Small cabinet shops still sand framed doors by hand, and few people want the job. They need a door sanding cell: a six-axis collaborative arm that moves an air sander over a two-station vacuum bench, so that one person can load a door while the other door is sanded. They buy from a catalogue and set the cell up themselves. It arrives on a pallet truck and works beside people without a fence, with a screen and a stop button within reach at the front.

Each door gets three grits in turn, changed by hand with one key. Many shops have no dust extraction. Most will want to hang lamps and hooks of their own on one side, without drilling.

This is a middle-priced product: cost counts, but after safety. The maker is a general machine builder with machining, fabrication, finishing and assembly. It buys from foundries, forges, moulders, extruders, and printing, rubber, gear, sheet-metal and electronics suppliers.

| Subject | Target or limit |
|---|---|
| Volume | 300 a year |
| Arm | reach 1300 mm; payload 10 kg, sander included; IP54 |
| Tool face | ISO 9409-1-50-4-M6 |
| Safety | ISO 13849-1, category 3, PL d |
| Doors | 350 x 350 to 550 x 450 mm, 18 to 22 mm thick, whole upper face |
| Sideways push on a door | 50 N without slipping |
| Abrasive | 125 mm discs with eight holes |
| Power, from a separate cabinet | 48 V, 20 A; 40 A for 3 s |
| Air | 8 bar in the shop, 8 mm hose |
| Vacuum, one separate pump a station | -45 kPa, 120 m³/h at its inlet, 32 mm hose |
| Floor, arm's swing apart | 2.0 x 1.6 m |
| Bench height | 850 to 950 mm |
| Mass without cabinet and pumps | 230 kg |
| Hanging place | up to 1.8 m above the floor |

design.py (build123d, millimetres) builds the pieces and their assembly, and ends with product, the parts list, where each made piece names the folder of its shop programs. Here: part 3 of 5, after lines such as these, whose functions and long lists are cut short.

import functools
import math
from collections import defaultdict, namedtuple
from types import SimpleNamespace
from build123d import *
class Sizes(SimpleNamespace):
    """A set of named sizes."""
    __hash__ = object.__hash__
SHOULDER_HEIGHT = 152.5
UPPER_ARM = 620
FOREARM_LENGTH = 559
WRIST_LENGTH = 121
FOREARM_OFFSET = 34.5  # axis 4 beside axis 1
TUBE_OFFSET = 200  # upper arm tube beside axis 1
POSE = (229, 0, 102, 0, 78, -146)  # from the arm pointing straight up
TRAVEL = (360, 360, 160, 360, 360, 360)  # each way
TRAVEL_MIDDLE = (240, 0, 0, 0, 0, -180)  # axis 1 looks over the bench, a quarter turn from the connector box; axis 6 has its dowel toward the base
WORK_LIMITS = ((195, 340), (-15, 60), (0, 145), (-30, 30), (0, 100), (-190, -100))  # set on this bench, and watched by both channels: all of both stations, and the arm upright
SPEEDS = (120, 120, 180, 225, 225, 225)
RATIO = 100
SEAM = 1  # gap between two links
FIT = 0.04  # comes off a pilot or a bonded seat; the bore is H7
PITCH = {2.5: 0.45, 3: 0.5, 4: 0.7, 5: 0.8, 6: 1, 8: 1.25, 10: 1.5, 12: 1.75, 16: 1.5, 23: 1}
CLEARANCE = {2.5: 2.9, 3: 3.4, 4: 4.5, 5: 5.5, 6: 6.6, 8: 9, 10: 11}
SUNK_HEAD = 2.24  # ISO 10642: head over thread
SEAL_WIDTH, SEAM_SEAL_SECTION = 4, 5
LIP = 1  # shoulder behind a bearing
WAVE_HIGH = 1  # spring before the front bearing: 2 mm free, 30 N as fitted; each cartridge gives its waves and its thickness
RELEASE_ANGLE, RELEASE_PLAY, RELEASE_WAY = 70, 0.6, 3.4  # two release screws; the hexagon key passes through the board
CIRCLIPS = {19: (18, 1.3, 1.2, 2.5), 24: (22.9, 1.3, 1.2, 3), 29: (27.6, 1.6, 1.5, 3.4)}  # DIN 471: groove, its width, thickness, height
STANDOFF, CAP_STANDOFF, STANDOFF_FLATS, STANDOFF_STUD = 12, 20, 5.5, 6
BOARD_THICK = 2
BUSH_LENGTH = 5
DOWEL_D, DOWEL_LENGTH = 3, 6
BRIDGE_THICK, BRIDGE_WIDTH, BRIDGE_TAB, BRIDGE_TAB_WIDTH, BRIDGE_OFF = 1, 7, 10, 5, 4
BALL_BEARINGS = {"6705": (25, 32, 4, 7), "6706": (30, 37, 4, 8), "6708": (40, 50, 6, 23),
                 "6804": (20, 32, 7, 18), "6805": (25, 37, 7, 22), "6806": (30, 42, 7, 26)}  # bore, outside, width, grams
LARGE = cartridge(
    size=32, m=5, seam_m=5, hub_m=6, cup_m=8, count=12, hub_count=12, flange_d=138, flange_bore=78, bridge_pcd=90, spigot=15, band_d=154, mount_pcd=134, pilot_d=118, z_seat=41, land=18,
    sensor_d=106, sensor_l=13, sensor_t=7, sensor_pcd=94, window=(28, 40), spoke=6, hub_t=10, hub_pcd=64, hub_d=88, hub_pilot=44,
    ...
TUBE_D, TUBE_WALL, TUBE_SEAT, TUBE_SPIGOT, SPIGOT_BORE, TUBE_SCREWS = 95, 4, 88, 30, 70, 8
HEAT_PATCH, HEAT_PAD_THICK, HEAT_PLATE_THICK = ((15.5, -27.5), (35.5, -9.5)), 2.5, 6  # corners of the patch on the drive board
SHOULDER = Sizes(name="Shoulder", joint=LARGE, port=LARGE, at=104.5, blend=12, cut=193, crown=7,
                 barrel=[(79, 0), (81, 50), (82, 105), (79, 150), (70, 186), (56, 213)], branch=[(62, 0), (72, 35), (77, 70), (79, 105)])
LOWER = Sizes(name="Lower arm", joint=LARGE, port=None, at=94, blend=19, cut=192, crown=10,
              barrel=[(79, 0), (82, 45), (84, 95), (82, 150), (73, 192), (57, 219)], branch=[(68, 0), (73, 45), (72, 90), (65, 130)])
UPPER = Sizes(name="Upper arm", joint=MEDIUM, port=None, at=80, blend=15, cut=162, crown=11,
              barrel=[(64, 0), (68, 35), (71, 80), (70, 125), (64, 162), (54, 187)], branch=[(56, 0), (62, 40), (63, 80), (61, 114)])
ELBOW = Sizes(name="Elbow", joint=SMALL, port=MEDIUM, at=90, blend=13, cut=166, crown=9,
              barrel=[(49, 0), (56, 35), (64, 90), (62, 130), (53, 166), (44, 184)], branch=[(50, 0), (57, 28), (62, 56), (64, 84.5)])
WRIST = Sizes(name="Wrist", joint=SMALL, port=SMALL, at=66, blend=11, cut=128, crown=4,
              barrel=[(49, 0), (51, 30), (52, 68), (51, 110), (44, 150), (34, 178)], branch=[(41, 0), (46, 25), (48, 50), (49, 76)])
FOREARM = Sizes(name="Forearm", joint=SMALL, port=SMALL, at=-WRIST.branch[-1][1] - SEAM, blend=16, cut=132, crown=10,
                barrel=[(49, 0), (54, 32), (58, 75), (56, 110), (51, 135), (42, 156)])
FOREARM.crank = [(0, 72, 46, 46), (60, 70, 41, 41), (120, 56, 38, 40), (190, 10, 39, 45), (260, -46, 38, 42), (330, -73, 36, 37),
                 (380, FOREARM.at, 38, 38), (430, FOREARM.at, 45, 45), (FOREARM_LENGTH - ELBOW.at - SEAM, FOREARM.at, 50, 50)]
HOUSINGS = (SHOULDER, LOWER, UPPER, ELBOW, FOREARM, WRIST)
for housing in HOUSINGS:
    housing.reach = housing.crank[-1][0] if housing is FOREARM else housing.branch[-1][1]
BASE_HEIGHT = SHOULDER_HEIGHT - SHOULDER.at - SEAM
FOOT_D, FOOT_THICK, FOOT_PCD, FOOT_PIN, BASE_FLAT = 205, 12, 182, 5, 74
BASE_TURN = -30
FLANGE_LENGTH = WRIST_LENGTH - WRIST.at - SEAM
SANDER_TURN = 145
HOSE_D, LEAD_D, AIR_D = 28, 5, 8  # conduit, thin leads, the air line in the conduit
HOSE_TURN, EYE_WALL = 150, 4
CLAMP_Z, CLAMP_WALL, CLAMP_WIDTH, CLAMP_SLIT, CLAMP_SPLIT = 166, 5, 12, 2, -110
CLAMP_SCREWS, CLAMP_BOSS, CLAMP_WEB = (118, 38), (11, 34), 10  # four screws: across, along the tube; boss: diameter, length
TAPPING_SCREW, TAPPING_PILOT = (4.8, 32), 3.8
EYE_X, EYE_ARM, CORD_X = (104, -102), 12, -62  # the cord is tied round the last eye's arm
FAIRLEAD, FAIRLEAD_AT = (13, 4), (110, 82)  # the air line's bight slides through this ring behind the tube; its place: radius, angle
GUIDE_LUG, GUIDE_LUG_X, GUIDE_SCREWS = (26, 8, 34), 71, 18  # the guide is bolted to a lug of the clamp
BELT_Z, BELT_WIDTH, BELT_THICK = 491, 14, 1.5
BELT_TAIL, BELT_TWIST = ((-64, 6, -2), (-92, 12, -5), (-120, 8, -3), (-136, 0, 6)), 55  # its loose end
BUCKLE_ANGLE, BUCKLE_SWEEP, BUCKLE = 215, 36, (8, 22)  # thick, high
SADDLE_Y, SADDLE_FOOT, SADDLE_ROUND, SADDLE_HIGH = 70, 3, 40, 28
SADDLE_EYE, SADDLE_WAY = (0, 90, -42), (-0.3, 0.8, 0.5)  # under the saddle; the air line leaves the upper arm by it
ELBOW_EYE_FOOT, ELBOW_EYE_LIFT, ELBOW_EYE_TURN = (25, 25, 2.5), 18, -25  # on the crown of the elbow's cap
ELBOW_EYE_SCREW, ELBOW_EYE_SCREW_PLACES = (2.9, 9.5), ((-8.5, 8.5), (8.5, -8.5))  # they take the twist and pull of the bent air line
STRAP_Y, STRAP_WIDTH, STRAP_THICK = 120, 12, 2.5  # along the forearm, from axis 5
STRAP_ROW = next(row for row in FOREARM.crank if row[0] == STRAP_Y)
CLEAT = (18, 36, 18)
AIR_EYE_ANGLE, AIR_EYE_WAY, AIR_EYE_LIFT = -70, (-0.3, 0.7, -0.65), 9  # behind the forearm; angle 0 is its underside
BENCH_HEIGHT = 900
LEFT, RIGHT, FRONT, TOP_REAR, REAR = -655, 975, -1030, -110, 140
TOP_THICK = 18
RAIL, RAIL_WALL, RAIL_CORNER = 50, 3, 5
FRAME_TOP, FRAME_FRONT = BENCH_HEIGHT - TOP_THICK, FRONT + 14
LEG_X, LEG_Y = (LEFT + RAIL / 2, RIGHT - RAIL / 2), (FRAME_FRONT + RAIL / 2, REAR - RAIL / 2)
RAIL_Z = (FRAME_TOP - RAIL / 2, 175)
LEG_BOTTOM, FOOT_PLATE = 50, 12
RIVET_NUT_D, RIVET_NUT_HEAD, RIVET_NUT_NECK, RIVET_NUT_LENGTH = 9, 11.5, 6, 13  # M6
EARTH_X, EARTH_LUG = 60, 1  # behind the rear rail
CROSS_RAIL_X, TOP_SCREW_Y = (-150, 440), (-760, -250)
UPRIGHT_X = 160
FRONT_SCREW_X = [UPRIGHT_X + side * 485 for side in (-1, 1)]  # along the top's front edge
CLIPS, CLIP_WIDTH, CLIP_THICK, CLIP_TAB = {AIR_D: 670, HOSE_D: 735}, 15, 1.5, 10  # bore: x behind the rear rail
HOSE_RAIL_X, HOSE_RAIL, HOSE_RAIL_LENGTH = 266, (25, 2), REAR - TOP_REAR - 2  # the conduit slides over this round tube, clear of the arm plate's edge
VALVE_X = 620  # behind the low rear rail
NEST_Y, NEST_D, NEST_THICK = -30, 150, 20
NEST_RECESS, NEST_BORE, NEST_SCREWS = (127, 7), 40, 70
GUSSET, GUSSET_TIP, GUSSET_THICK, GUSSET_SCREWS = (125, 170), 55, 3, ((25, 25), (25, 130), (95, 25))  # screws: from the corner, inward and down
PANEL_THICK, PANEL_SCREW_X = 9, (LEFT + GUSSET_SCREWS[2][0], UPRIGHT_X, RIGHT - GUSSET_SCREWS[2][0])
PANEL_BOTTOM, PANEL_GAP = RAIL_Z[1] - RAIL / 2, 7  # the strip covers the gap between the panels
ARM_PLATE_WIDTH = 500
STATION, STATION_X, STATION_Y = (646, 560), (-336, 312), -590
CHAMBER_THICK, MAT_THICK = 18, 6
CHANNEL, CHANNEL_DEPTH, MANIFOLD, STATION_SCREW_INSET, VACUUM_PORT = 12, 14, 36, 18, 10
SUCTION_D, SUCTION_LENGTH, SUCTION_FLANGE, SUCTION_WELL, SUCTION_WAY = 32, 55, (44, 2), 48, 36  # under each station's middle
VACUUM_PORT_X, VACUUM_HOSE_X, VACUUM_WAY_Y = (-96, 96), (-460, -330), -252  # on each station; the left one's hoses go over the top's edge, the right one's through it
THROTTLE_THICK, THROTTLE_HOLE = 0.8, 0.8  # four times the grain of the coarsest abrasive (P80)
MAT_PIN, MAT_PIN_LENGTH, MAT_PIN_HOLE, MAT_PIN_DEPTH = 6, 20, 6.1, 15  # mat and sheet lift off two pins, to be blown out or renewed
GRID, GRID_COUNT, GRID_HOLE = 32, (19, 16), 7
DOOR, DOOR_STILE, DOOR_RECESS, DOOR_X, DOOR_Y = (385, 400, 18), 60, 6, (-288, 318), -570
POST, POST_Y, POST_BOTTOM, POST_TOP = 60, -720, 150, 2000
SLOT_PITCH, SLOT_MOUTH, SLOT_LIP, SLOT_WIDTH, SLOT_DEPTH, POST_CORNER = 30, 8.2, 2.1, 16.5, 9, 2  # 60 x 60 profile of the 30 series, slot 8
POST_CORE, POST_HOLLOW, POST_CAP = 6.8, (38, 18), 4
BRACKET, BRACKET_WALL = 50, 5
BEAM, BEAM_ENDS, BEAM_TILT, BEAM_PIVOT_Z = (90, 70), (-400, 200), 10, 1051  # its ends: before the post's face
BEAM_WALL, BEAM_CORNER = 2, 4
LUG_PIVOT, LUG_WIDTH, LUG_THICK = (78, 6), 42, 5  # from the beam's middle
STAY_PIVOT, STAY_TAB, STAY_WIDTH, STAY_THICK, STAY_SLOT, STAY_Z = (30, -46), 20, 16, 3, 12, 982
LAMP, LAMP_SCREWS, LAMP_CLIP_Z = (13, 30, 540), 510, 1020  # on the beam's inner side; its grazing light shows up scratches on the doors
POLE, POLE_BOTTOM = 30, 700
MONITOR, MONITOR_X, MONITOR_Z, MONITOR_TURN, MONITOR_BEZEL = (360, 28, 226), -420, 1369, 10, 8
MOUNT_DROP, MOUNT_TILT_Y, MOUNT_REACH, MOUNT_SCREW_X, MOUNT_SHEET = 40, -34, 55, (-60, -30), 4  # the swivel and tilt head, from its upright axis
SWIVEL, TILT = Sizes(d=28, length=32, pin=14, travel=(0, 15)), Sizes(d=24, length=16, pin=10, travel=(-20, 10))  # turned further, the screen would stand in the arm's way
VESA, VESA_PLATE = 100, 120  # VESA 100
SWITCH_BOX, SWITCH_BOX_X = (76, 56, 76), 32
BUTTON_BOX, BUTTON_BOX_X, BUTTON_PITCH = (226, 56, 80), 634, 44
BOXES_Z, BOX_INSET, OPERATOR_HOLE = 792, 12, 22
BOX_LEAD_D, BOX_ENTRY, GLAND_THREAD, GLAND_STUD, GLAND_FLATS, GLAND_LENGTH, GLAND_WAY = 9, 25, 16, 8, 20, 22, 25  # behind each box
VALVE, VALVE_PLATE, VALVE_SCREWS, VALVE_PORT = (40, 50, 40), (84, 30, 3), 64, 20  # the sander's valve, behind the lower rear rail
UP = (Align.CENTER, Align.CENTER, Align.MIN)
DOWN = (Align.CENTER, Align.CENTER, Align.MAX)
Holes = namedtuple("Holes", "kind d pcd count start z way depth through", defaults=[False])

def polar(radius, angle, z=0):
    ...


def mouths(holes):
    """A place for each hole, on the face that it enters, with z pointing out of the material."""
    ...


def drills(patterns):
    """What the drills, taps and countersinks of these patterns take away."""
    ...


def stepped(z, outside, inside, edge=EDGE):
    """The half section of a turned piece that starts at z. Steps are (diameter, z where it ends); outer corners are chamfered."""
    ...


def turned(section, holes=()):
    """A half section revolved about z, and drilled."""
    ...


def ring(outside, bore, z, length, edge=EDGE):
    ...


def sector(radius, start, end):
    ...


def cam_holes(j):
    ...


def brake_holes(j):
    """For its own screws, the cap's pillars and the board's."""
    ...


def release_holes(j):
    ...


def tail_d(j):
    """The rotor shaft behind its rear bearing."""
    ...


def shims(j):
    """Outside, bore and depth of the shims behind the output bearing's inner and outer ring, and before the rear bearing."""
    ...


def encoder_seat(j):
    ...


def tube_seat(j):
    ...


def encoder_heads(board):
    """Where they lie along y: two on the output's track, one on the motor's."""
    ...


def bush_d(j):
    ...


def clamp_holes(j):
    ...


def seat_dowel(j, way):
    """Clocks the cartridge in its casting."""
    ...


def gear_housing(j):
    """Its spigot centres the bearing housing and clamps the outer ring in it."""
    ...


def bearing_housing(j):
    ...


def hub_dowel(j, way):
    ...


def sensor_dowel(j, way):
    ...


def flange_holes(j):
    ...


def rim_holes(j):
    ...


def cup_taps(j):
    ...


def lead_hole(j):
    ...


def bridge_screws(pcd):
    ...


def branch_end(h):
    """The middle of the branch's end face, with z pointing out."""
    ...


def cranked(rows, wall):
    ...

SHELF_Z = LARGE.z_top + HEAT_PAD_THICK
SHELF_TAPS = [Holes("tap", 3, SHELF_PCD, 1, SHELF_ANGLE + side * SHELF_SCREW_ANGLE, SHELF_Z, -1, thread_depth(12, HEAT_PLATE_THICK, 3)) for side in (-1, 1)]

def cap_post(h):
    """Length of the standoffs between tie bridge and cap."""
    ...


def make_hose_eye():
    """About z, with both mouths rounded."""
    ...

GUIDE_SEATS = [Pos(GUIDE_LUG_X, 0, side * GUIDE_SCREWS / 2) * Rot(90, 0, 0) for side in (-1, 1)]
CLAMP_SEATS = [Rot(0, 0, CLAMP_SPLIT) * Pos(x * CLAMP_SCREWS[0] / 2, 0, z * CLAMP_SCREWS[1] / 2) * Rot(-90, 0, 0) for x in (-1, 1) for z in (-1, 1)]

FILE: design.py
def make_hose_band(side):
    """One half of a collar that four screws draw together. The outer (1) has the lug for the guide, the inner (-1) the pilot holes, the hose's last eye and the fairlead."""
    eye, (boss, length), (across, along) = make_hose_eye(), CLAMP_BOSS, CLAMP_SCREWS
    with BuildPart() as collar:
        Cylinder(TUBE_D / 2 + CLAMP_WALL, CLAMP_WIDTH)
        Box(across, CLAMP_WEB, along, rotation=(0, 0, CLAMP_SPLIT))
        with Locations(*CLAMP_SEATS):
            Cylinder(boss / 2, length)
        if side > 0:
            Box(GUIDE_LUG_X, GUIDE_LUG[1], CLAMP_WIDTH, align=(Align.MIN, Align.MAX, Align.CENTER))
            with BuildSketch(Plane.XZ), Locations((GUIDE_LUG_X, 0)):
                RectangleRounded(GUIDE_LUG[0], GUIDE_LUG[2], 4)
            extrude(amount=GUIDE_LUG[1])
        else:
            Box(-EYE_X[1] - (HOSE_D + EYE_WALL) / 2, EYE_ARM, CLAMP_WIDTH - 4, align=(Align.MAX, Align.CENTER, Align.CENTER))
            with Locations((EYE_X[1], 0, 0)):
                add(eye)
            with Locations(Rot(0, 0, FAIRLEAD_AT[1])):
                Box(FAIRLEAD_AT[0] - FAIRLEAD[0], EYE_ARM / 2, CLAMP_WIDTH / 2, align=(Align.MIN, Align.CENTER, Align.CENTER))
            with Locations(polar(*FAIRLEAD_AT)):
                Torus(*FAIRLEAD)
        with Locations(*CLAMP_SEATS):
            Cylinder((CLEARANCE[5] if side > 0 else TAPPING_PILOT) / 2, length, mode=Mode.SUBTRACT)
        with Locations(*GUIDE_SEATS):
            Cylinder(CLEARANCE[5] / 2, length, mode=Mode.SUBTRACT)
        Hole(TUBE_D / 2)
        split(bisect_by=Plane(polar(CLAMP_SLIT / 2, CLAMP_SPLIT + 90 * side), z_dir=polar(1, CLAMP_SPLIT + 90 * side)))
    return collar.part


def make_hose_guide():
    """The hose's first eye. It takes the pull of the hanging loop, and can be renewed by itself."""
    eye = make_hose_eye()
    with BuildPart() as guide:
        with BuildSketch(Plane.XZ), Locations((GUIDE_LUG_X, 0)):
            RectangleRounded(GUIDE_LUG[0], GUIDE_LUG[2], 4)
            Rectangle(EYE_X[0] - GUIDE_LUG_X - HOSE_D / 2 - 0.5, CLAMP_WIDTH - 4, align=(Align.MIN, Align.CENTER))
        extrude(amount=-GUIDE_LUG[1])
        with Locations((EYE_X[0], 0, 0)):
            add(eye)
        with Locations(*GUIDE_SEATS):
            Cylinder(CLEARANCE[5] / 2, 2 * GUIDE_LUG[1], mode=Mode.SUBTRACT)
    return guide.part


def belt_line(out):
    """The outline of the tube with the saddle's foot on it, so far out."""
    tube, offset = TUBE_D / 2, TUBE_D / 2 + SADDLE_FOOT - SADDLE_ROUND
    slope = math.degrees(math.asin((tube - SADDLE_ROUND) / offset))
    (x0, y0, _), (x1, y1, _) = polar(tube + out, slope), polar(SADDLE_ROUND + out, slope)
    with BuildSketch() as outline:
        with BuildLine():
            ThreePointArc((-x0, y0), (0, -tube - out), (x0, y0))
            Line((x0, y0), (x1, offset + y1))
            ThreePointArc((x1, offset + y1), (0, offset + SADDLE_ROUND + out), (-x1, offset + y1))
            Line((-x1, offset + y1), (-x0, y0))
        make_face()
    return outline.sketch

def make_hose_saddle():
    """The strap runs between its foot and its eye"""
    eye, foot, tunnel = make_hose_eye(), belt_line(0), belt_line(BELT_THICK + 0.5) - belt_line(0)
    stem = Vector(0, SADDLE_Y + EYE_WALL, -HOSE_D / 2 - 1) - Vector(SADDLE_EYE)
    with BuildPart() as saddle:
        extrude(foot, SADDLE_HIGH / 2, both=True)
        Box(SADDLE_ROUND - 4, TUBE_D, SADDLE_HIGH, align=(Align.CENTER, Align.MIN, Align.CENTER), mode=Mode.INTERSECT)
        Box(CLAMP_WIDTH - 4, SADDLE_Y, SADDLE_HIGH, align=(Align.CENTER, Align.MIN, Align.CENTER))
        with Locations(Pos(0, SADDLE_Y, 0) * Rot(0, 90, 0)):
            Cylinder((HOSE_D + EYE_WALL) / 2, CLAMP_WIDTH, mode=Mode.SUBTRACT)
            add(eye)
        with Locations(Plane(SADDLE_EYE, z_dir=stem)):
            Cylinder(AIR_D / 2 + 1, stem.length, align=UP)
        with Locations(Plane(SADDLE_EYE, z_dir=SADDLE_WAY)):
            Cylinder(AIR_D / 2 + 3, CLAMP_WIDTH)
            Cylinder(AIR_D / 2, 2 * CLAMP_WIDTH, mode=Mode.SUBTRACT)
        extrude(tunnel, BELT_WIDTH / 2 + 0.5, both=True, mode=Mode.SUBTRACT)
        Hole(TUBE_D / 2)
    return saddle.part


def make_hose_strap():
    """Webbing round the tube and the saddle. It lies double in the buckle, and its loose end droops and curls."""
    band, r = belt_line(BELT_THICK) - belt_line(0), TUBE_D / 2 + 1.5 * BELT_THICK
    start, end = BUCKLE_ANGLE - BUCKLE_SWEEP / 2 - 1, BUCKLE_ANGLE + BUCKLE_SWEEP / 2
    double = sector(r + BELT_THICK / 2, start, end) - belt_line(0)
    line = Spline(polar(r, start), *BELT_TAIL, tangents=[polar(1, start - 90), Vector(BELT_TAIL[-1]) - Vector(BELT_TAIL[-2])])
    with BuildPart() as strap:
        for k in range(9):
            along = line % (k / 8)
            with BuildSketch(Plane(line @ (k / 8), x_dir=Vector(0, 0, 1).cross(along), z_dir=along)):
                Rectangle(BELT_THICK, BELT_WIDTH, rotation=BELT_TWIST * (k / 8) ** 2)
        loft()
        for layer in (double, band):
            extrude(layer, BELT_WIDTH / 2, both=True)
    return strap.part


def make_buckle():
    start, end = BUCKLE_ANGLE - BUCKLE_SWEEP / 2, BUCKLE_ANGLE + BUCKLE_SWEEP / 2
    frame, lever = sector(TUBE_D / 2 + BUCKLE[0], start, end), sector(TUBE_D / 2 + BUCKLE[0] + 2, start + 4, BUCKLE_ANGLE + 4)
    with BuildPart() as buckle:
        extrude(frame, BUCKLE[1] / 2, both=True)
        extrude(lever, BELT_WIDTH / 2, both=True)
        Cylinder(TUBE_D / 2 + 0.2, BUCKLE[1], mode=Mode.SUBTRACT)
        Cylinder(TUBE_D / 2 + 2 * BELT_THICK, BELT_WIDTH, mode=Mode.SUBTRACT)
    return buckle.part


def make_hose_clip(bore):
    """A lined P-clip on z = 0, with its screw at the origin."""
    with BuildPart() as clip:
        with BuildSketch(Plane.XZ):
            with Locations((-CLIP_WIDTH / 2, 0)):
                Rectangle(CLIP_WIDTH / 2 + CLIP_TAB + bore / 2, 2 * CLIP_THICK, align=Align.MIN)
            with Locations((CLIP_TAB + bore / 2, bore / 2 + CLIP_THICK)):
                Circle(bore / 2 + CLIP_THICK)
                Circle(bore / 2, mode=Mode.SUBTRACT)
        extrude(amount=CLIP_WIDTH / 2, both=True)
        Hole(CLEARANCE[6] / 2)
    return clip.part


def make_forearm_strap():
    """Webbing that lies round the forearm's crank."""
    outer, inner = cranked(FOREARM.crank, -STRAP_THICK), cranked(FOREARM.crank, 0)
    with BuildPart() as strap:
        with Locations((0, STRAP_Y, 0)):
            Box(200, STRAP_WIDTH, 200)
        add(outer, mode=Mode.INTERSECT)
        add(inner, mode=Mode.SUBTRACT)
    return strap.part


def air_eye():
    _, middle, high, wide = STRAP_ROW
    x, z, _ = polar(max(high, wide) + STRAP_THICK + AIR_EYE_LIFT, AIR_EYE_ANGLE)
    return Plane((x, STRAP_Y, middle + z), z_dir=AIR_EYE_WAY)


def make_air_eye():
    """Sewn behind the forearm's strap"""
    at, strap = air_eye(), cranked(FOREARM.crank, -STRAP_THICK)
    with BuildPart() as eye:
        with Locations(Plane(at.origin, z_dir=Vector(0, STRAP_Y, STRAP_ROW[1]) - at.origin)):
            Cylinder(AIR_D / 2 + 0.5, 3 * AIR_EYE_LIFT, align=UP)
        with Locations(at):
            Cylinder(AIR_D / 2 + 2, STRAP_WIDTH)
            Cylinder(AIR_D / 2, 3 * STRAP_WIDTH, mode=Mode.SUBTRACT)
        add(strap, mode=Mode.SUBTRACT)
    return eye.part


def make_elbow_eye():
    """Its foot lies on z = 0, and the air line passes it along y"""
    with BuildPart() as eye:
        with BuildSketch():
            RectangleRounded(*ELBOW_EYE_FOOT[:2], 3)
            with Locations(*ELBOW_EYE_SCREW_PLACES):
                Circle(CLEARANCE[3] / 2, mode=Mode.SUBTRACT)
        extrude(amount=ELBOW_EYE_FOOT[2])
        Box(AIR_D - 2, STRAP_WIDTH - 2, ELBOW_EYE_LIFT, align=UP)
        with Locations(Pos(0, 0, ELBOW_EYE_LIFT) * Rot(90, 0, 0)):
            Cylinder(AIR_D / 2 + 2, STRAP_WIDTH)
            Cylinder(AIR_D / 2, STRAP_WIDTH, mode=Mode.SUBTRACT)
    return eye.part


def make_cord_cleat():
    """Sewn under the forearm's strap."""
    _, middle, high, _ = STRAP_ROW
    strap = cranked(FOREARM.crank, -STRAP_THICK)
    with BuildPart() as cleat:
        with Locations((high - 2, STRAP_Y - STRAP_WIDTH / 2, middle)):
            Box(*CLEAT, align=(Align.MIN, Align.MIN, Align.CENTER))
        fillet(cleat.edges(), 3)
        add(strap, mode=Mode.SUBTRACT)
    return cleat.part


# ================================================================ bench
def make_box_tube(side, start, end, nuts=()):
    """Square tube along x, with holes for rivet nuts in its upper wall."""
    with BuildPart() as tube:
        with BuildSketch(Plane.YZ.offset(start)):
            RectangleRounded(side, side, RAIL_CORNER)
            RectangleRounded(side - 2 * RAIL_WALL, side - 2 * RAIL_WALL, RAIL_CORNER - RAIL_WALL, mode=Mode.SUBTRACT)
        extrude(amount=end - start)
        for x in nuts:
            with Locations((x, 0, side / 2)):
                CounterSinkHole(RIVET_NUT_D / 2, RIVET_NUT_HEAD / 2, RAIL_WALL, 90)
    return tube.part


FRONT_RAIL_TOP = Rot(-90, 0, 0)


def make_front_rail():
    """It has rivet nuts in a second wall, for the bench top."""
    tube = make_box_tube(*TUBES["Front rail"])
    with BuildPart() as rail:
        add(tube)
        with Locations(*(FRONT_RAIL_TOP * Pos(x, 0, RAIL / 2) for x in FRONT_SCREW_X)):
            CounterSinkHole(RIVET_NUT_D / 2, RIVET_NUT_HEAD / 2, RAIL_WALL, 90)
    return rail.part


VALVE_NUTS = [VALVE_X + side * VALVE_SCREWS / 2 for side in (-1, 1)]
TUBES = {  # side, from, to, rivet nuts
    "Front leg": (RAIL, LEG_BOTTOM, FRAME_TOP, [FRAME_TOP - down for _, down in GUSSET_SCREWS[:2]]),
    "Rear leg": (RAIL, LEG_BOTTOM, FRAME_TOP, []),
    **dict.fromkeys(("Front rail", "Low front rail"), (RAIL, LEFT + RAIL, RIGHT - RAIL, PANEL_SCREW_X)),
    "Rear rail": (RAIL, LEFT + RAIL, RIGHT - RAIL, [*CLIPS.values(), EARTH_X]),
    "Low rear rail": (RAIL, LEFT + RAIL, RIGHT - RAIL, VALVE_NUTS),
    "Long rail": (RAIL, LEFT + RAIL, RIGHT - RAIL, []),
    "Side rail": (RAIL, FRAME_FRONT + RAIL, REAR - RAIL, TOP_SCREW_Y),
    "Low side rail": (RAIL, FRAME_FRONT + RAIL, REAR - RAIL, []),
    "Cross rail": (RAIL, FRAME_FRONT + RAIL, TOP_REAR - RAIL / 2, []),
    "Nest rail": (RAIL, TOP_REAR + RAIL / 2, REAR - RAIL, [NEST_Y + side * NEST_SCREWS / 2 for side in (-1, 1)]),
    "Upright": (RAIL, RAIL_Z[1] + RAIL / 2, FRAME_TOP - RAIL, []),
    "Monitor pole": (POLE, POLE_BOTTOM, MONITOR_Z - MOUNT_DROP + POLE / 2, []),
    "Monitor arm": (POLE, LEFT, MONITOR_X + POLE / 2, [MONITOR_X + x for x in MOUNT_SCREW_X]),
}


def make_hose_rail():
    d, wall = HOSE_RAIL
    return turned(ring(d, d - 2 * wall, 0, HOSE_RAIL_LENGTH, 0))


NEST_HOLES = Holes("sink", 6, NEST_SCREWS, 2, 90, NEST_THICK - NEST_RECESS[1], -1, NEST_THICK - NEST_RECESS[1], True)


def nest():
    """A dish in which a spare head stands on its pad."""
    return stepped(0, [(NEST_D, NEST_THICK)], [(NEST_BORE, NEST_HOLES.z), (NEST_RECESS[0], NEST_THICK)], 1.5), [NEST_HOLES]


def make_nest():
    return turned(*nest())


def post_section():
    mouth, wide, face = SLOT_MOUTH / 2, SLOT_WIDTH / 2, POST / 2
    half = [(face, mouth), (face - SLOT_LIP, mouth), (face - SLOT_LIP, wide), (face - SLOT_DEPTH + wide - mouth, wide), (face - SLOT_DEPTH, mouth)]
    with BuildSketch() as section:
        RectangleRounded(POST, POST, POST_CORNER)
        with PolarLocations(0, 4), GridLocations(0, SLOT_PITCH, 1, 2):
            Polygon(*half, *((x, -y) for x, y in half[::-1]), align=None, mode=Mode.SUBTRACT)
        with GridLocations(SLOT_PITCH, SLOT_PITCH, 2, 2):
            Circle(POST_CORE / 2, mode=Mode.SUBTRACT)
        for turn in (0, 90):
            RectangleRounded(*POST_HOLLOW, POST_CORNER, rotation=turn, mode=Mode.SUBTRACT)
    return section.sketch


def make_post():
    section = post_section()
    with BuildPart() as post:
        with BuildSketch(Plane.XY.offset(POST_BOTTOM)):
            add(section)
        extrude(amount=POST_TOP - POST_BOTTOM)
    return post.part


def make_post_cap():
    with BuildPart() as cap:
        with BuildSketch():
            RectangleRounded(POST, POST, POST_CORNER)
        extrude(amount=POST_CAP)
        fillet(cap.faces().sort_by(Axis.Z)[-1].edges(), 1.5)
        with GridLocations(SLOT_PITCH, SLOT_PITCH, 2, 2):
            Cylinder((POST_CORE + FIT) / 2, 10, align=DOWN)
    return cap.part


# The light beam runs along z; x points to the post, whose face lies on z = 0.
LAMP_SEATS = [Pos(-BEAM[0] / 2, 0, sum(BEAM_ENDS) / 2 + side * LAMP_SCREWS / 2) * Rot(0, -90, 0) for side in (-1, 1)]


def make_beam():
    with BuildPart() as beam:
        with BuildSketch(Plane.XY.offset(BEAM_ENDS[0])):
            RectangleRounded(*BEAM, BEAM_CORNER)
            RectangleRounded(BEAM[0] - 2 * BEAM_WALL, BEAM[1] - 2 * BEAM_WALL, BEAM_CORNER - BEAM_WALL, mode=Mode.SUBTRACT)
        extrude(amount=BEAM_ENDS[1] - BEAM_ENDS[0])
        with Locations(*LAMP_SEATS):
            CounterSinkHole(RIVET_NUT_D / 2, RIVET_NUT_HEAD / 2, BEAM_WALL, 90)
    return beam.part


def make_beam_end():
    with BuildPart() as plate:
        with BuildSketch():
            RectangleRounded(BEAM[0] - BEAM_WALL, BEAM[1] - BEAM_WALL, BEAM_CORNER - BEAM_WALL / 2)
        extrude(amount=BEAM_WALL)
    return plate.part


def make_lug(reach, width, hole):
    """A round-ended plate with its hole at the origin, and its welded edge toward -x."""
    with BuildPart() as lug:
        with BuildSketch():
            Circle(width / 2)
            Rectangle(reach, width, align=(Align.MAX, Align.CENTER))
            Circle(hole / 2, mode=Mode.SUBTRACT)
        extrude(amount=LUG_THICK)
    return lug.part


def make_beam_lug():
    return make_lug(LUG_PIVOT[0] - BEAM[0] / 2, LUG_WIDTH, CLEARANCE[6])


def make_stay_tab():
    return make_lug(-STAY_PIVOT[1] - BEAM[1] / 2, STAY_TAB, 6)


def make_beam_stay():
    """Its slot sets the beam's tilt, 5 degrees each way."""
    with BuildPart() as stay:
        with BuildSketch():
            SlotCenterPoint(((STAY_SPAN.length + STAY_SLOT / 2) / 2, 0), (0, 0), STAY_WIDTH)
            Circle(CLEARANCE[6] / 2, mode=Mode.SUBTRACT)
            with Locations((STAY_SPAN.length, 0)):
                SlotCenterToCenter(STAY_SLOT, CLEARANCE[6], mode=Mode.SUBTRACT)
        extrude(amount=STAY_THICK)
    return stay.part


def make_lamp():
    """Its back lies on z = 0."""
    thick, wide, long = LAMP
    with BuildPart() as lamp:
        Box(long, wide, thick, align=UP)
        fillet(lamp.faces().sort_by(Axis.Z)[-1].edges().filter_by(Axis.X), 4)
        with Locations((0, 0, thick)):
            Box(LAMP_SCREWS - 30, wide - 12, 1, align=DOWN, mode=Mode.SUBTRACT)
        with GridLocations(LAMP_SCREWS, 0, 2, 1):
            Hole(CLEARANCE[6] / 2)
    return lamp.part


def make_round_plug():
    d, wall = HOSE_RAIL
    return turned(stepped(-12, [(d - 2 * wall + 2 * FIT, 0), (d, 1.5)], [(d - 4 * wall, 0), (0, 1.5)], 0.3))


def make_tube_plug(side):
    with BuildPart() as plug:
        with BuildSketch():
            RectangleRounded(side, side, RAIL_CORNER)
        extrude(amount=3)
        fillet(plug.faces().sort_by(Axis.Z)[-1].edges(), 1.5)
        with BuildSketch():
            RectangleRounded(side - 2 * RAIL_WALL + 2 * FIT, side - 2 * RAIL_WALL + 2 * FIT, RAIL_CORNER - RAIL_WALL + FIT)
            Rectangle(side - 4 * RAIL_WALL, side - 4 * RAIL_WALL, mode=Mode.SUBTRACT)
        extrude(amount=-12)
    return plug.part


def make_foot_plate():
    with BuildPart() as plate:
        with BuildSketch():
            RectangleRounded(RAIL, RAIL, RAIL_CORNER)
            Circle(6, mode=Mode.SUBTRACT)
        extrude(amount=FOOT_PLATE)
    return plate.part


def make_levelling_foot():
    return turned([(0, 0), (30, 0), (30, 8), (12, 18), (6, 18), (6, LEG_BOTTOM + 20), (0, LEG_BOTTOM + 20)])


BRACKET_FACE = Pos(0, (POST - SLOT_PITCH) / 2, 0) * Rot(0, -90, 0)
BRACKET_HOLE = Holes("drill", CLEARANCE[6], 0, 1, 0, 0, -1, BRACKET_WALL, True)


def make_post_bracket():
    holes = [BRACKET_FACE * cutter for cutter in drills([BRACKET_HOLE])]
    with BuildPart() as angle:
        with BuildSketch():
            Rectangle(BRACKET, BRACKET_WALL, align=Align.MIN)
            Rectangle(BRACKET_WALL, BRACKET, align=Align.MIN)
        extrude(amount=RAIL / 2 - RAIL_CORNER, both=True)
        add(holes, mode=Mode.SUBTRACT)
    return angle.part


ARM_PLATE_HOLES = [Holes("tap", 8, FOOT_PCD, 4, 45 + BASE_TURN, 0, -1, TOP_THICK, True), Holes("ream", FOOT_PIN, FOOT_PCD, 2, 90 + BASE_TURN, 0, -1, 10)]


def make_arm_plate():
    holes = drills(ARM_PLATE_HOLES)
    with BuildPart() as plate:
        with Locations((0, (TOP_REAR + REAR) / 2)):
            Box(ARM_PLATE_WIDTH, REAR - TOP_REAR, TOP_THICK, align=DOWN)
        add(holes, mode=Mode.SUBTRACT)
    return plate.part


# The monitor's head has two friction hinges. A key on each pin runs in a recess of its eye, and ends its travel
MOUNT_KEY = (75, 105)
TILT_AXIS = Plane.YZ.shift_origin((0, MOUNT_TILT_Y, 0)).location


def hinge_pin(hinge, start=0, end=0, play=0):
    """The pin with its key, or the room for them."""
    key = sector(0.75 * hinge.pin + play, MOUNT_KEY[0] + start, MOUNT_KEY[1] + end)
    with BuildPart() as pin:
        Cylinder(hinge.pin / 2 + play, hinge.length)
        extrude(key, hinge.length / 4 + play, both=True)
    return pin.part


def make_mount_foot():
    pin = hinge_pin(SWIVEL)
    with BuildPart() as foot:
        with BuildSketch(Plane.XY.offset(-MOUNT_DROP)):
            SlotCenterPoint((MOUNT_SCREW_X[0] / 2, 0), (0, 0), POLE)
            with Locations(*[(x, 0) for x in MOUNT_SCREW_X]):
                Circle(CLEARANCE[6] / 2, mode=Mode.SUBTRACT)
        extrude(amount=MOUNT_SHEET)
        for z, high in ((-MOUNT_DROP, MOUNT_DROP - SWIVEL.length / 2), (SWIVEL.length / 2, MOUNT_SHEET)):
            with Locations((0, 0, z)):
                Cylinder(SWIVEL.d / 2 - 1, high, align=UP)
        add(pin)
    return foot.part


def make_mount_knuckle():
    rooms = [hinge_pin(SWIVEL, -SWIVEL.travel[1], -SWIVEL.travel[0], FIT), TILT_AXIS * hinge_pin(TILT, *TILT.travel, FIT)]
    with BuildPart() as knuckle:
        Cylinder(SWIVEL.d / 2, SWIVEL.length)
        Box(TILT.length, -MOUNT_TILT_Y, TILT.d - 4, align=(Align.CENTER, Align.MAX, Align.CENTER))
        with Locations(TILT_AXIS):
            Cylinder(TILT.d / 2, TILT.length)
        add(rooms, mode=Mode.SUBTRACT)
    return knuckle.part


def make_mount_plate():
    pin = TILT_AXIS * hinge_pin(TILT)
    with BuildPart() as plate:
        with BuildSketch(Plane.XZ.offset(MOUNT_REACH)):
            RectangleRounded(VESA_PLATE, VESA_PLATE, 8)
            with GridLocations(VESA, VESA, 2, 2):
                Circle(CLEARANCE[4] / 2, mode=Mode.SUBTRACT)
        extrude(amount=-MOUNT_SHEET)
        with Locations(*[TILT_AXIS * Pos(0, 0, side * (TILT.length + MOUNT_SHEET) / 2) for side in (-1, 1)]):
            Cylinder(TILT.d / 2, MOUNT_SHEET)
            Box(MOUNT_REACH + MOUNT_TILT_Y, TILT.d, MOUNT_SHEET, align=(Align.MAX, Align.CENTER, Align.CENTER))
        add(pin)
    return plate.part


def make_gusset():
    wide, high = GUSSET
    with BuildPart() as gusset:
        with BuildSketch() as outline:
            Polygon((0, 0), (0, -high), (GUSSET_TIP, -high), (wide, -GUSSET_TIP), (wide, 0), align=None)
            fillet(outline.vertices(), 3)
            with Locations(*[(x, -down) for x, down in GUSSET_SCREWS]):
                Circle(CLEARANCE[6] / 2, mode=Mode.SUBTRACT)
        extrude(amount=GUSSET_THICK)
    return gusset.part


def make_panel_strip():
    """It clamps the inner edges of both panels to the upright."""
    with BuildPart() as strip:
        with BuildSketch():
            with Locations((0, PANEL_BOTTOM)):
                RectangleRounded(RAIL, FRAME_TOP - PANEL_BOTTOM, 3, align=(Align.CENTER, Align.MIN))
            with Locations(*[(0, z) for z in RAIL_Z]):
                Circle(CLEARANCE[6] / 2, mode=Mode.SUBTRACT)
        extrude(amount=GUSSET_THICK)
    return strip.part


def box_screws(size):
    return [(x * (size[0] / 2 - BOX_INSET), y * (size[2] / 2 - BOX_INSET)) for x, y in ((-1, 1), (1, -1))]


def panel(side):
    """From x, to x, from z, to z, and the holes (x, z, diameter) of the left (0) or right (1) front panel."""
    x0, x1 = ((LEFT, UPRIGHT_X - PANEL_GAP / 2), (UPRIGHT_X + PANEL_GAP / 2, RIGHT))[side]
    size, middle = ((SWITCH_BOX, SWITCH_BOX_X), (BUTTON_BOX, BUTTON_BOX_X))[side]
    holes = [(x, z, 7) for x in PANEL_SCREW_X if x0 < x < x1 for z in RAIL_Z] + [(LEG_X[side], z, 7) for z in TUBES["Front leg"][3]]
    holes += [(middle + x, BOXES_Z + z, CLEARANCE[4]) for x, z in box_screws(size)] + [(middle, BOXES_Z, GLAND_WAY)]
    return x0, x1, PANEL_BOTTOM, FRAME_TOP, holes


def make_panel(side):
    x0, x1, z0, z1, holes = panel(side)
    with BuildPart() as board:
        with Locations((x0, z0)):
            Box(x1 - x0, z1 - z0, PANEL_THICK, align=Align.MIN)
        for x, z, d in holes:
            with Locations((x, z, PANEL_THICK)):
                Hole(d / 2, PANEL_THICK)
    return board.part


STATION_SCREWS = [(x * (STATION[0] / 2 - STATION_SCREW_INSET), y * (STATION[1] / 2 - STATION_SCREW_INSET)) for x in (-1, 1) for y in (-1, 1)]
MAT_PINS = [(x * (STATION[0] / 2 - STATION_SCREW_INSET), 0) for x in (-1, 1)]
TOP_WAYS = [(x, STATION_Y) for x in STATION_X] + [(STATION_X[1] + x, VACUUM_WAY_Y) for x in VACUUM_PORT_X]
TOP_PILOTS = [(middle + x, STATION_Y + y) for middle in STATION_X for x, y in STATION_SCREWS]
TOP_SCREWS = [(x, y) for x in LEG_X for y in TOP_SCREW_Y] + [(x, LEG_Y[0]) for x in FRONT_SCREW_X]


def make_top():
    with BuildPart() as top:
        with Locations((LEFT, FRONT)):
            Box(RIGHT - LEFT, TOP_REAR - FRONT, TOP_THICK, align=Align.MIN)
        with Locations((0, 0, TOP_THICK)):
            with Locations(*TOP_SCREWS):
                CounterSinkHole(CLEARANCE[6] / 2, SUNK_HEAD * 3, TOP_THICK, 90)
            with Locations(*TOP_PILOTS):
                Hole(1.4, TOP_THICK)
            with Locations(*TOP_WAYS):
                Hole(SUCTION_WAY / 2, TOP_THICK)
    return top.part


def make_vacuum_chamber():
    """A channel under each row of holes, joined down the middle and drawn from below. The ports at the rear are for the vacuum switch and the blow-off air"""
    long, wide = (GRID * (count - 1) for count in GRID_COUNT)
    with BuildPart() as chamber:
        Box(*STATION, CHAMBER_THICK, align=UP)
        with BuildSketch(Plane.XY.offset(CHAMBER_THICK)):
            with GridLocations(0, GRID, 1, GRID_COUNT[1]):
                SlotCenterToCenter(long, CHANNEL)
            Rectangle(MANIFOLD, wide)
            Circle(SUCTION_WELL / 2)
        extrude(amount=-CHANNEL_DEPTH, mode=Mode.SUBTRACT)
        Hole(SUCTION_D / 2)
        with Locations(*[(x, y, CHAMBER_THICK) for x, y in STATION_SCREWS]):
            CounterSinkHole(CLEARANCE[4] / 2, 4, CHAMBER_THICK, 90)
        with Locations(*[(x, y, CHAMBER_THICK) for x, y in MAT_PINS]):
            Hole(MAT_PIN_HOLE / 2, MAT_PIN_DEPTH)
        with Locations(*[Pos(x, STATION[1] / 2, CHAMBER_THICK / 2) * Rot(-90, 0, 0) for x in VACUUM_PORT_X]):
            Hole(VACUUM_PORT / 2, (STATION[1] - wide) / 2)
    return chamber.part


def make_suction_spigot():
    return turned(stepped(-SUCTION_LENGTH, [(SUCTION_D - 0.1, 0), SUCTION_FLANGE], [(SUCTION_D - 4, SUCTION_FLANGE[1])]))


def perforated(thick, hole):
    with BuildPart() as sheet:
        with BuildSketch():
            Rectangle(*STATION)
            with GridLocations(GRID, GRID, *GRID_COUNT):
                Circle(hole / 2, mode=Mode.SUBTRACT)
            with Locations(*MAT_PINS):
                Circle(GRID_HOLE / 2, mode=Mode.SUBTRACT)
        extrude(amount=thick)
    return sheet.part


def make_throttle_sheet():
    """A throttle under each hole of the mat, wide enough to pass dust and grit on to the pump's filter: 0.28 m3/h each at 45 kPa of vacuum.

    A station draws 43 m3/h of free air with a door on and 85 bare. The air that frees each door blows the throttles clear"""
    return perforated(THROTTLE_THICK, THROTTLE_HOLE)


def make_vacuum_mat():
    return perforated(MAT_THICK, GRID_HOLE)


def make_door():
    with BuildPart() as door:
        Box(*DOOR, align=UP)
        with BuildSketch(Plane.XY.offset(DOOR[2])):
            RectangleRounded(DOOR[0] - 2 * DOOR_STILE, DOOR[1] - 2 * DOOR_STILE, 3)
        extrude(amount=-DOOR_RECESS, mode=Mode.SUBTRACT)
    return door.part


# The monitor and the control boxes lie with their backs on z = 0.
def make_monitor():
    wide, thick, high = MONITOR
    with BuildPart() as case:
        Box(wide, high, thick, align=UP)
        fillet(case.edges().filter_by(Axis.Z), 5)
        with Locations((0, 4, thick)):
            Box(wide - 2 * MONITOR_BEZEL, high - 2 * MONITOR_BEZEL - 8, 3, align=DOWN, mode=Mode.SUBTRACT)
        with GridLocations(VESA, VESA, 2, 2):
            Cylinder(2, 9, align=UP, mode=Mode.SUBTRACT)
    return case.part


def make_screen():
    wide, thick, high = MONITOR
    with BuildPart() as glass:
        with Locations((0, 4, thick - 3)):
            Box(wide - 2 * MONITOR_BEZEL - 3, high - 2 * MONITOR_BEZEL - 11, 2, align=UP)
    return glass.part


def make_control_box(size, operators):
    wide, deep, high = size
    with BuildPart() as box:
        Box(wide, high, deep, align=UP)
        fillet(box.edges().filter_by(Axis.Z), 6)
        fillet(box.faces().sort_by(Axis.Z)[-1].edges(), 2)
        with BuildSketch(Plane.XY.offset(0.6 * deep)):  # seam of the lid
            Rectangle(wide, high)
            RectangleRounded(wide - 1.2, high - 1.2, 5.4, mode=Mode.SUBTRACT)
        extrude(amount=0.8, mode=Mode.SUBTRACT)
        with Locations((0, 0, deep)):
            with GridLocations(wide - 16, high - 16, 2, 2):  # wells of the lid's screws
                Hole(3.5, 6)
            with GridLocations(BUTTON_PITCH, 0, operators, 1):
                Hole(OPERATOR_HOLE / 2, 20)
        with Locations(*box_screws(size)):
            Cylinder(2, 9, align=UP, mode=Mode.SUBTRACT)
        Cylinder(GLAND_THREAD / 2, BOX_ENTRY, align=UP, mode=Mode.SUBTRACT)
    return box.part


def make_cable_gland():
    with BuildPart() as gland:
        Cylinder(GLAND_THREAD / 2, GLAND_STUD, align=DOWN)
        Cylinder(GLAND_FLATS / 2 - 1, GLAND_LENGTH, align=UP)
        fillet(gland.faces().sort_by(Axis.Z)[-1].edges(), 3)
        with BuildSketch(Plane.XY, Plane.XY.offset(9)):  # body and cap nut
            RegularPolygon(GLAND_FLATS / 2, 6, major_radius=False)
        extrude(amount=6)
        Hole(BOX_LEAD_D / 2)
    return gland.part


def make_air_valve():
    """Its bracket lies on z = 0. The air runs along y, between two push-in fittings; the coil stands toward +z, the vent's silencer toward +x."""
    wide, _, deep = VALVE
    with BuildPart() as valve:
        with BuildSketch():
            RectangleRounded(*VALVE_PLATE[:2], 4)
            with GridLocations(VALVE_SCREWS, 0, 2, 1):
                Circle(CLEARANCE[6] / 2, mode=Mode.SUBTRACT)
        extrude(amount=VALVE_PLATE[2])
        Box(*VALVE, align=UP)
        Box(22, 30, deep + 30, align=UP)
        with Locations((0, 0, deep / 2)):
            Cylinder(7, VALVE[1] + 2 * VALVE_PORT, rotation=(90, 0, 0))
            Cylinder(3, VALVE[1] + 2 * VALVE_PORT, rotation=(90, 0, 0), mode=Mode.SUBTRACT)
        with Locations(Pos(wide / 2, 16, deep / 2) * Rot(0, 90, 0)):
            Cone(7, 5, 18, align=UP)
    return valve.part


def make_push_button():
    return turned(stepped(-20, [(OPERATOR_HOLE, 0), (30, 11), (23, 14)], [(0, 14)], 1))


def make_stop_button():
    return turned([(0, -20), (OPERATOR_HOLE / 2, -20), (OPERATOR_HOLE / 2, 0), (15, 0), (15, 10), (10, 10), (10, 18), (20, 20), (20, 27), (14, 31), (0, 32)])


def make_switch_knob():
    with BuildPart() as knob:
        Cylinder(OPERATOR_HOLE / 2, 20, align=DOWN)
        with BuildSketch():
            RectangleRounded(48, 48, 4)
        extrude(amount=5)
        Cylinder(17, 12, align=UP)
        with BuildSketch():
            SlotOverall(40, 10, rotation=90)
        extrude(amount=28)
    return knob.part


# ================================================================ where every copy stands, what holds it, and when it goes in
PIECES, PLACES, BODIES, JOINS, JOINTS, HAND_JOINTS, STOPS, COUPLES, DRIVES = {}, defaultdict(list), defaultdict(list), [], [], [], [], [], []
AXES = ("base", "shoulder", "elbow", "forearm roll", "wrist bend", "flange roll")
LINKS = ("bench", "shoulder link", "upper arm", "elbow link", "forearm", "wrist", "flange")
WHITE, BLACK, RED = "#f2f3f5 paint", "#1d1f23 paint", "#a4503c paint"
ALUMINIUM, STEEL = "aluminium 6061-T6", "mild steel S235"


def link_frames(q):
    frames = [Pos(0, 0, BENCH_HEIGHT)]
    for move in (Rot(0, 0, q[0]) * Pos(0, 0, SHOULDER_HEIGHT), Rot(0, q[1], 0), Pos(0, FOREARM_OFFSET, UPPER_ARM) * Rot(0, q[2], 0),
                 Pos(0, 0, FOREARM_LENGTH) * Rot(0, 0, q[3]), Rot(0, q[4], 0), Pos(0, 0, WRIST_LENGTH) * Rot(0, 0, q[5])):
        frames.append(frames[-1] * move)
    return frames


def facing(origin, z, y):
    return Plane(origin, x_dir=Vector(y).cross(Vector(z)), z_dir=z).location


def point(frame, *at):
    return [round(v, 3) for v in (frame * Pos(*at)).position]


def way(frame, *along):
    return [round(v, 6) for v in (frame * Pos(*along)).position - frame.position]


WORLD = Location()
FRAMES = link_frames(POSE)
BASE_FRAME = FRAMES[0] * Rot(0, 0, BASE_TURN)
TUBE_FRAME = FRAMES[2] * Pos(0, TUBE_OFFSET, 0)
FLANGE_FRAME, TOOL_FRAME = FRAMES[6] * Pos(0, 0, -FLANGE_LENGTH), FRAMES[6]
HOSE_FRAME, SANDER_FRAME = TUBE_FRAME * Rot(0, 0, HOSE_TURN), TOOL_FRAME * Rot(0, 0, SANDER_TURN)
MOUTHS = [FRAMES[1] * facing((0, 0, -SHOULDER.at), (0, 0, 1), (0, 1, 0)),
          FRAMES[2] * facing((0, TUBE_OFFSET - LOWER.at, 0), (0, 1, 0), (0, 0, 1)),
          FRAMES[2] * facing((0, TUBE_OFFSET - UPPER.at, UPPER_ARM), (0, 1, 0), (0, 0, -1)),
          FRAMES[3] * facing((0, 0, ELBOW.at), (0, 0, -1), (0, 1, 0)),
          FRAMES[4] * facing((0, -FOREARM.at, 0), (0, 1, 0), (0, 0, -1)),
          FRAMES[5] * facing((0, 0, WRIST.at), (0, 0, -1), (0, 1, 0))]
OUTPUTS = [BASE_FRAME * Pos(0, 0, BASE_HEIGHT + SEAM),
           *(MOUTHS[HOUSINGS.index(h)] * branch_end(h) * Pos(0, 0, SEAM) for h in (SHOULDER, ELBOW, FOREARM, WRIST)),
           FLANGE_FRAME * Rot(180, 0, 0) * Pos(0, 0, SEAM)]
HOUSED_IN, TURNS = (1, 2, 2, 3, 4, 5), (0, 1, 3, 4, 5, 6)  # the link that holds each cartridge, and the link on its output


def made(name, material, finish, **more):
    PIECES[name] = {"folder": name.lower().replace(" ", "_"), "material": material, "finish": finish, **more}
    return name


def bought(name, sold_as, material=None, finish=None, grams=None, **more):
    PIECES[name] = {"bought": sold_as, **({"material": material, "finish": finish, "grams": grams} if material else {}), **more}
    return name


def place(piece, body, *frames):
    first = len(PLACES[piece]) + 1
    PLACES[piece] += frames
    names = [f"{piece}-{first + k}" for k in range(len(frames))]
    BODIES[body] += names
    return names


def join(how, copies, other):
    JOINS.extend([copy, other[0], how] for copy in copies)
    return copies


def put(copies, frame, travel, along=(0, 0, 1)):
    """A step of the order: the copies come along an axis of the frame, from the side that the travel's sign says."""
    return {"put": copies, "from": way(frame, *(math.copysign(1, travel) * v for v in along)), "travel": abs(travel)}


def group(name, steps, frame, travel, along=(0, 0, 1)):
    return [{"group": name, "steps": steps}, put(["@" + name], frame, travel, along)]

def thread(d, start, end, male=False, pitch=None):
    return {"male": male, "d": d, "pitch": pitch or PITCH[d], "from": list(start), "to": list(end)}


def screws(d, length, body, frames, kind="Screw", well=4):
    """Places screws with their heads on these frames, and gives the steps in which they go in. All machine screws in the arm and the sander take thread locker."""
    standard = {"Screw": "ISO4762 M", "Countersunk screw": "ISO10642 M", "Wood screw": "WOOD ", "Tapping screw": "TAPPING "}[kind]
    names = place(bought(f"{kind} {standard.split(' ')[1]}{d}x{length}", f"{standard}{d}x{length}"), body, *frames)
    if all(way(at, 0, 0, 1) == way(frames[0], 0, 0, 1) for at in frames):
        return [put(names, frames[0], length + well)]
    return [put([name], at, length + well) for name, at in zip(names, frames)]


def heads(frame, holes, lift=0):
    return [frame * at * Pos(0, 0, lift) for at in mouths(holes)]


def ball_bearing(name, frame, shaft_body, shaft, housing_body):
    bore, outside, width, grams = BALL_BEARINGS[name]
    sold_as = f"sealed deep groove ball bearing {name}, {bore} x {outside} x {width}"
    inner = place(bought(f"Bearing {name} inner ring", sold_as, "bearing steel", "ground steel", 0.4 * grams), shaft_body, frame)
    outer = place(bought(f"Bearing {name} outer ring", sold_as, "bearing steel", "ground steel", 0.6 * grams), housing_body, frame)
    return join("press", inner, shaft) + outer


def lip_seal(name, shaft, outside, body, frame, housing):
    return join("press", place(bought(name, f"rotary shaft seal {shaft} x {outside} x {SEAL_WIDTH}, NBR", "rubber NBR", "black rubber", round(shaft / 9)), body, frame), housing)


def build_joint(k):
    """Housing and cartridge of axis k + 1."""
    h, at, out, axis = HOUSINGS[k], MOUTHS[k], OUTPUTS[k], AXES[k]
    j, fixed, turning, rotor = h.joint, LINKS[HOUSED_IN[k]], LINKS[TURNS[k]], f"{axis} rotor"
    n, grams, long = j.size, j.grams, j.screws
    c = Sizes(h=h, j=j, at=at, out=out, body=fixed)

    c.shell = place(made(f"{h.name} housing", "aluminium A356", WHITE), fixed, at)
    case = place(made(f"Gear housing {n}", ALUMINIUM, "aluminium"), fixed, at)
    seat = place(made(f"Bearing housing {n}", "aluminium 7075-T6", "aluminium"), fixed, at)
    shield = place(made(f"End shield {n}", ALUMINIUM, "aluminium"), fixed, at)
    c.can = place(made(f"Motor housing {n}", ALUMINIUM, "aluminium"), fixed, at)
    shaft = place(made(f"Rotor shaft {n}", "alloy steel 42CrMo4", "bright steel"), rotor, at)
    hub = place(made(f"Output hub {n}", "aluminium 7075-T6", "aluminium"), turning, out)
    sensor = place(made(f"Torque sensor {n}", "alloy steel 42CrMo4", "bright steel"), turning, out)
    flange = place(made(f"Output flange {n}", "aluminium 7075-T6", "aluminium"), turning, out)
    tube = join("glue", place(made(f"Cable tube {n}", ALUMINIUM, "aluminium"), turning, out), hub)
    c.bridge_at = out * Pos(0, 0, j.z_flange) * Rot(180, 0, 0)
    c.bridge = place(made(f"Cable bridge {n}", "stainless steel 304", "stainless steel"), turning, c.bridge_at)
    c.anchor_at = at * Pos(0, 0, j.z_bridge)
    c.anchor = place(made(f"Tie bridge {j.board.name}", "stainless steel 304", "stainless steel"), fixed, c.anchor_at)
    c.board = place(made(f"Drive board {j.board.name}", "FR4", "green"), fixed, at * Pos(0, 0, j.z_board))

    gear = f"strain wave reducer, high-torque cup set {n} with a hollow cam, {RATIO} to 1"
    spline = place(bought(f"Circular spline {n}", gear, "cast iron", "grey steel", grams["spline"]), fixed, at)
    cup = place(bought(f"Flexspline {n}", gear, "alloy steel", "bright steel", grams["cup"]), turning, out)
    cam = place(bought(f"Wave generator {n}", gear, "bearing steel", "bright steel", grams["cam"]), rotor, at)
    rollers = "sealed crossed roller bearing {} x {} x {}, {} kN".format(*j.roller, j.roller_kn)
    outer = place(bought(f"Output bearing {n} outer ring", rollers, "bearing steel", "ground steel", grams["outer"]), fixed, at * Pos(0, 0, j.z_roller))
    inner = join("press", place(bought(f"Output bearing {n} inner ring", rollers, "bearing steel", "ground steel", grams["inner"]), turning, out * Pos(0, 0, j.z_roller)), hub)
    inner_shim, outer_shim, rear_shim = (place(bought(f"{name} shim {n}", f"shim ring {round(bore)} x {round(outside)}, picked from 0.16 to 0.36 in steps of 0.02", "spring steel", "bright steel", round((outside ** 2 - bore ** 2) / 810, 1)), body, at * Pos(0, 0, z))
                                         for name, body, (outside, bore, z) in zip(("Inner", "Outer", "Rear"), (turning, fixed, fixed), shims(j)))
    motor = f"frameless torque motor {j.motor_d} x {j.stack}, bore {j.rotor_bore}, {j.torque} N m, {j.rpm} rpm, 48 V {j.amps} A, with a 10k thermistor in its winding"
    stator = join("glue", place(bought(f"Stator {n}", motor, "laminated silicon steel", "steel", grams["stack"]), fixed, at), c.can)
    c.windings = place(bought(f"Windings {n}", motor, "copper, potted", "copper", grams["windings"]), fixed, at)
    magnets = join("glue", place(bought(f"Magnet ring {n}", motor, "steel ring with neodymium magnets", "nickel", grams["magnets"]), rotor, at), shaft)
    brake = f"spring-applied hollow-shaft brake {j.brake_nm} N m, 48 V, {j.brake_d} x {j.brake_l}, with a floating disc, a centring recess and two release screws"
    taps = [thread(3, point(hole, 0, 0, 0), point(hole, 0, 0, -holes.depth)) for holes in brake_holes(j)[1:] for hole in mouths(holes)]
    c.brake = place(bought(f"Brake body {n}", brake, STEEL, "zinc steel", 0.8 * grams["brake"], threads=taps), fixed, at)
    armature = place(bought(f"Brake armature {n}", brake, STEEL, "grey steel", 0.14 * grams["brake"]), fixed, at)
    release = place(bought(f"Brake release screw {n}", brake, "steel", "zinc steel", 1), fixed, *heads(at, release_holes(j), RELEASE_PLAY))
    disc = place(bought(f"Brake disc {n}", brake, "steel disc with linings", "black linings", 0.03 * grams["brake"]), rotor, at)
    splines = join("press", place(bought(f"Brake hub {n}", f"splined brake hub, bore {tail_d(j)} with two flats", "steel", "blackened steel", 0.07 * grams["brake"]), rotor, at), shaft)
    clip = place(bought(f"Circlip {tail_d(j)}", "shaft circlip DIN 471 {0} x {3}, groove {1} x {2}".format(tail_d(j), *CIRCLIPS[tail_d(j)]), "spring steel", "blackened steel", grams["clip"], flexible=True), rotor, at * Pos(0, 0, j.z_clip))
    front = ball_bearing(j.front, at * Pos(0, 0, j.z_front), rotor, shaft, fixed)
    rear = ball_bearing(j.rear, at * Pos(0, 0, j.z_rear), rotor, shaft, fixed)
    spring = place(bought(f"Wave washer {n}", f"wave spring washer for bearing {j.front}, 30 N", "spring steel", "bright steel", 0.3, flexible=True), fixed, at * Pos(0, 0, j.z_front - WAVE_HIGH))
    outlet = heads(at, lead_hole(j))[0]
    grommet = join("press", place(bought(f"Lead grommet {n}", f"sleeve grommet for a {j.lead_hole} mm hole", "silicone", "black rubber", 0.1), fixed, outlet), c.can)
    shaft_seal = lip_seal(f"Shaft seal {n}", j.nose_d, BALL_BEARINGS[j.front][1], fixed, at * Pos(0, 0, j.z_front - WAVE_HIGH - LIP) * Rot(180, 0, 0), shield)
    seam_seal = lip_seal(f"Seam seal {n}", j.flange_d, j.flange_d + 2 * SEAM_SEAL_SECTION, fixed, at * Pos(0, 0, 1), c.shell)
    bush = join("press", place(bought(f"Tail bush {n}", f"polymer plain bush {j.tube[0]} x {bush_d(j)} x {BUSH_LENGTH}", "acetal (POM)", "cream plastic", 1), rotor, at), shaft)
    fast_ring = join("press", place(bought(f"Motor encoder ring {n}", f"magnetic encoder ring, absolute 17 bit, bore {encoder_seat(j)} H6", "steel with a magnetised track", "black", grams["ring"]), rotor, at), shaft)
    slow_ring = join("glue", place(bought(f"Output encoder ring {n}", f"magnetic encoder ring, absolute 19 bit, bore {tube_seat(j)} H6", "aluminium with a magnetised track", "black", 5), turning, out), tube)
    readers = place(bought("Encoder head", "magnetic encoder read head, SSI, 3.3 V, surface mount", "epoxy package", "black plastic", 0.5), fixed,
                    *(at * Rot(0, 0, 90) * Pos(y, 0, j.z_board) for y in encoder_heads(j.board)))
    join("solder", readers, c.board)
    c.foil = join("glue", place(bought(f"Gauge foil {n}", f"strain gauge foil {2 * j.window[1]}, four bridges in two channels, each with converter, RS-485 and leads", "polyimide", "#c8862a plastic", grams["foil"]), turning, out), sensor)
    dowel = bought(f"Dowel {DOWEL_D}x{DOWEL_LENGTH}", f"ISO2338 {DOWEL_D}x{DOWEL_LENGTH}")
    hub_pin = join("press", place(dowel, turning, *heads(out, hub_dowel(j, 1), -DOWEL_LENGTH / 2)), hub)
    rim_pin = join("press", place(dowel, turning, *heads(out, sensor_dowel(j, -1), -DOWEL_LENGTH / 2)), hub)
    seat_pin = join("press", place(dowel, fixed, *heads(at, seat_dowel(j, -1), -DOWEL_LENGTH / 2)), case)
    own_holes, cap_holes, board_holes = brake_holes(j)
    washer = place(bought("Pillar washer", "thick washer DIN 7349 M3", "steel", "zinc steel", 0.4), fixed, heads(at, cap_holes, CAP_STANDOFF)[2])

    # Each bearing is pressed on by its inner ring; its housing slides over the outer ring.
    motor_steps = [put(c.can, at, 1), put(stator + c.windings, at, -70), put(grommet, outlet, 10),
                   *group(f"{axis} rotor", [put(shaft, at, 1), put(magnets, at, 80), put(front, at, -40), put(bush, at, 15)], at, -100),
                   *group(f"{axis} end shield", [put(shield, at, 1), put(spring, at, 15), put(shaft_seal, at, -15)], at, -40),
                   put(rear_shim, at, 40), put(rear, at, 40), put(splines, at, 30), put(c.brake + armature + release + disc, at, 40), *screws(3, long["brake"], fixed, heads(at, own_holes)),
                   put(join("snap", clip, shaft), at, 15), put(fast_ring, at, 20), put(cam, at, -25), *screws(j.cam_m, long["cam"], rotor, heads(at, cam_holes(j)))]
    cartridge_steps = [put(hub, at, 1), put(hub_pin, at, -15), put(rim_pin, at, 15), put(inner_shim, at, -30), put(outer_shim, at, -30), put(outer + inner, at, -30),
                       *group(f"{axis} sensor", [put(sensor, at, 1), put(c.foil, at, -15)], at, 20), *screws(j.m, long["sensor"], turning, heads(out, rim_holes(j))),
                       put(seat, at, -30), put(case, at, 40), *screws(3, long["clamp"], fixed, heads(at, clamp_holes(j))), put(seat_pin, at, 15),
                       put(cup, at, 50), *screws(j.cup_m, long["cup"], turning, heads(out, cup_taps(j), j.boss_t)), put(spline, at, 25), put(tube, at, 90),
                       *group(f"{axis} motor", motor_steps, at, 130), *screws(j.m, long["spline"], fixed, heads(at, gear_housing(j)[1][-1], j.spline_w + 2 * j.plate_t)),
                       put(slow_ring, at, 20), put(place(standoff(STANDOFF), fixed, *heads(at, board_holes)), at, 20), put(place(standoff(CAP_STANDOFF), fixed, *heads(at, cap_holes)), at, 20),
                       *group(f"{axis} board", [put(c.board, at, 1), put(readers, at, -10)], at, 20), *screws(3, 6, fixed, heads(at, board_holes, STANDOFF + BOARD_THICK)),
                       put(c.anchor + washer, at, 20), put(place(standoff(cap_post(h)), fixed, *heads(at, cap_holes, CAP_STANDOFF + BRIDGE_THICK)), at, 15)]
    c.steps = [put(c.shell, at, 1), *group(f"{axis} cartridge", cartridge_steps, at, -230), *screws(j.m, long["mount"], fixed, heads(at, bearing_housing(j)[1][0])),
               put(seam_seal, at, -15), put(flange, at, -30), *screws(j.hub_m, long["flange"], turning, heads(out, flange_holes(j))),
               put(c.bridge, at, -15), *screws(3, 6, turning, [c.bridge_at * Pos(x, y, BRIDGE_THICK) for x, y in bridge_screws(j.bridge_pcd)])]
    if j is LARGE:
        face = at * Pos(0, 0, SHELF_Z)
        plate = place(made("Heat plate", ALUMINIUM, "aluminium"), fixed, face)
        pad = join("glue", place(bought("Heat pad", "thermal gap filler pad 20 x 18 x 3, putty grade, self-adhesive, 6 W/mK", "silicone", "grey rubber", 3), fixed, face), plate)
        c.steps += [*group(f"{axis} heat plate", [put(plate, at, 1), put(pad, at, -10)], at, 50), *screws(3, 12, fixed, [heads(at, taps, HEAT_PLATE_THICK)[0] for taps in SHELF_TAPS])]

    direction = way(FRAMES[k + 1], *((0, 1, 0) if k in (1, 2, 4) else (0, 0, 1)))
    sense = round(Vector(direction).dot(Vector(way(at, 0, 0, 1)))) * (1 if k < 2 else -1)
    JOINTS.append({"name": axis, "type": "hinge", "on": LINKS[k], "moves": LINKS[k + 1], "at": point(at, 0, 0, j.z_roller), "axis": direction,
                   "range": [TRAVEL_MIDDLE[k] + side * TRAVEL[k] - POSE[k] for side in (-1, 1)], "safety_limits": [limit - POSE[k] for limit in WORK_LIMITS[k]]})
    JOINTS.append({"name": rotor, "type": "hinge", "on": fixed, "moves": rotor, "at": point(at, 0, 0, j.z_stack), "axis": way(at, 0, 0, 1)})
    COUPLES.append({"follows": rotor, "drive": axis, "ratio": sense * RATIO, "between": cam + cup, "unit": True})
    DRIVES.append({"joint": axis, "by": stator + magnets, "rated": j.rated, "peak": j.peak, "speed": SPEEDS[k], "brake": True})
    return c


def standoff(length):
    threads = [thread(3, (0, 0, 0), (0, 0, -STANDOFF_STUD), True), thread(3, (0, 0, length), (0, 0, length - STANDOFF_STUD - 1))]
    return bought(f"Standoff M3x{length}", f"nickel-plated board pillar M3, {length} long, with a 6 mm stud", "brass", "nickel", round(0.22 * length, 1), threads=threads)
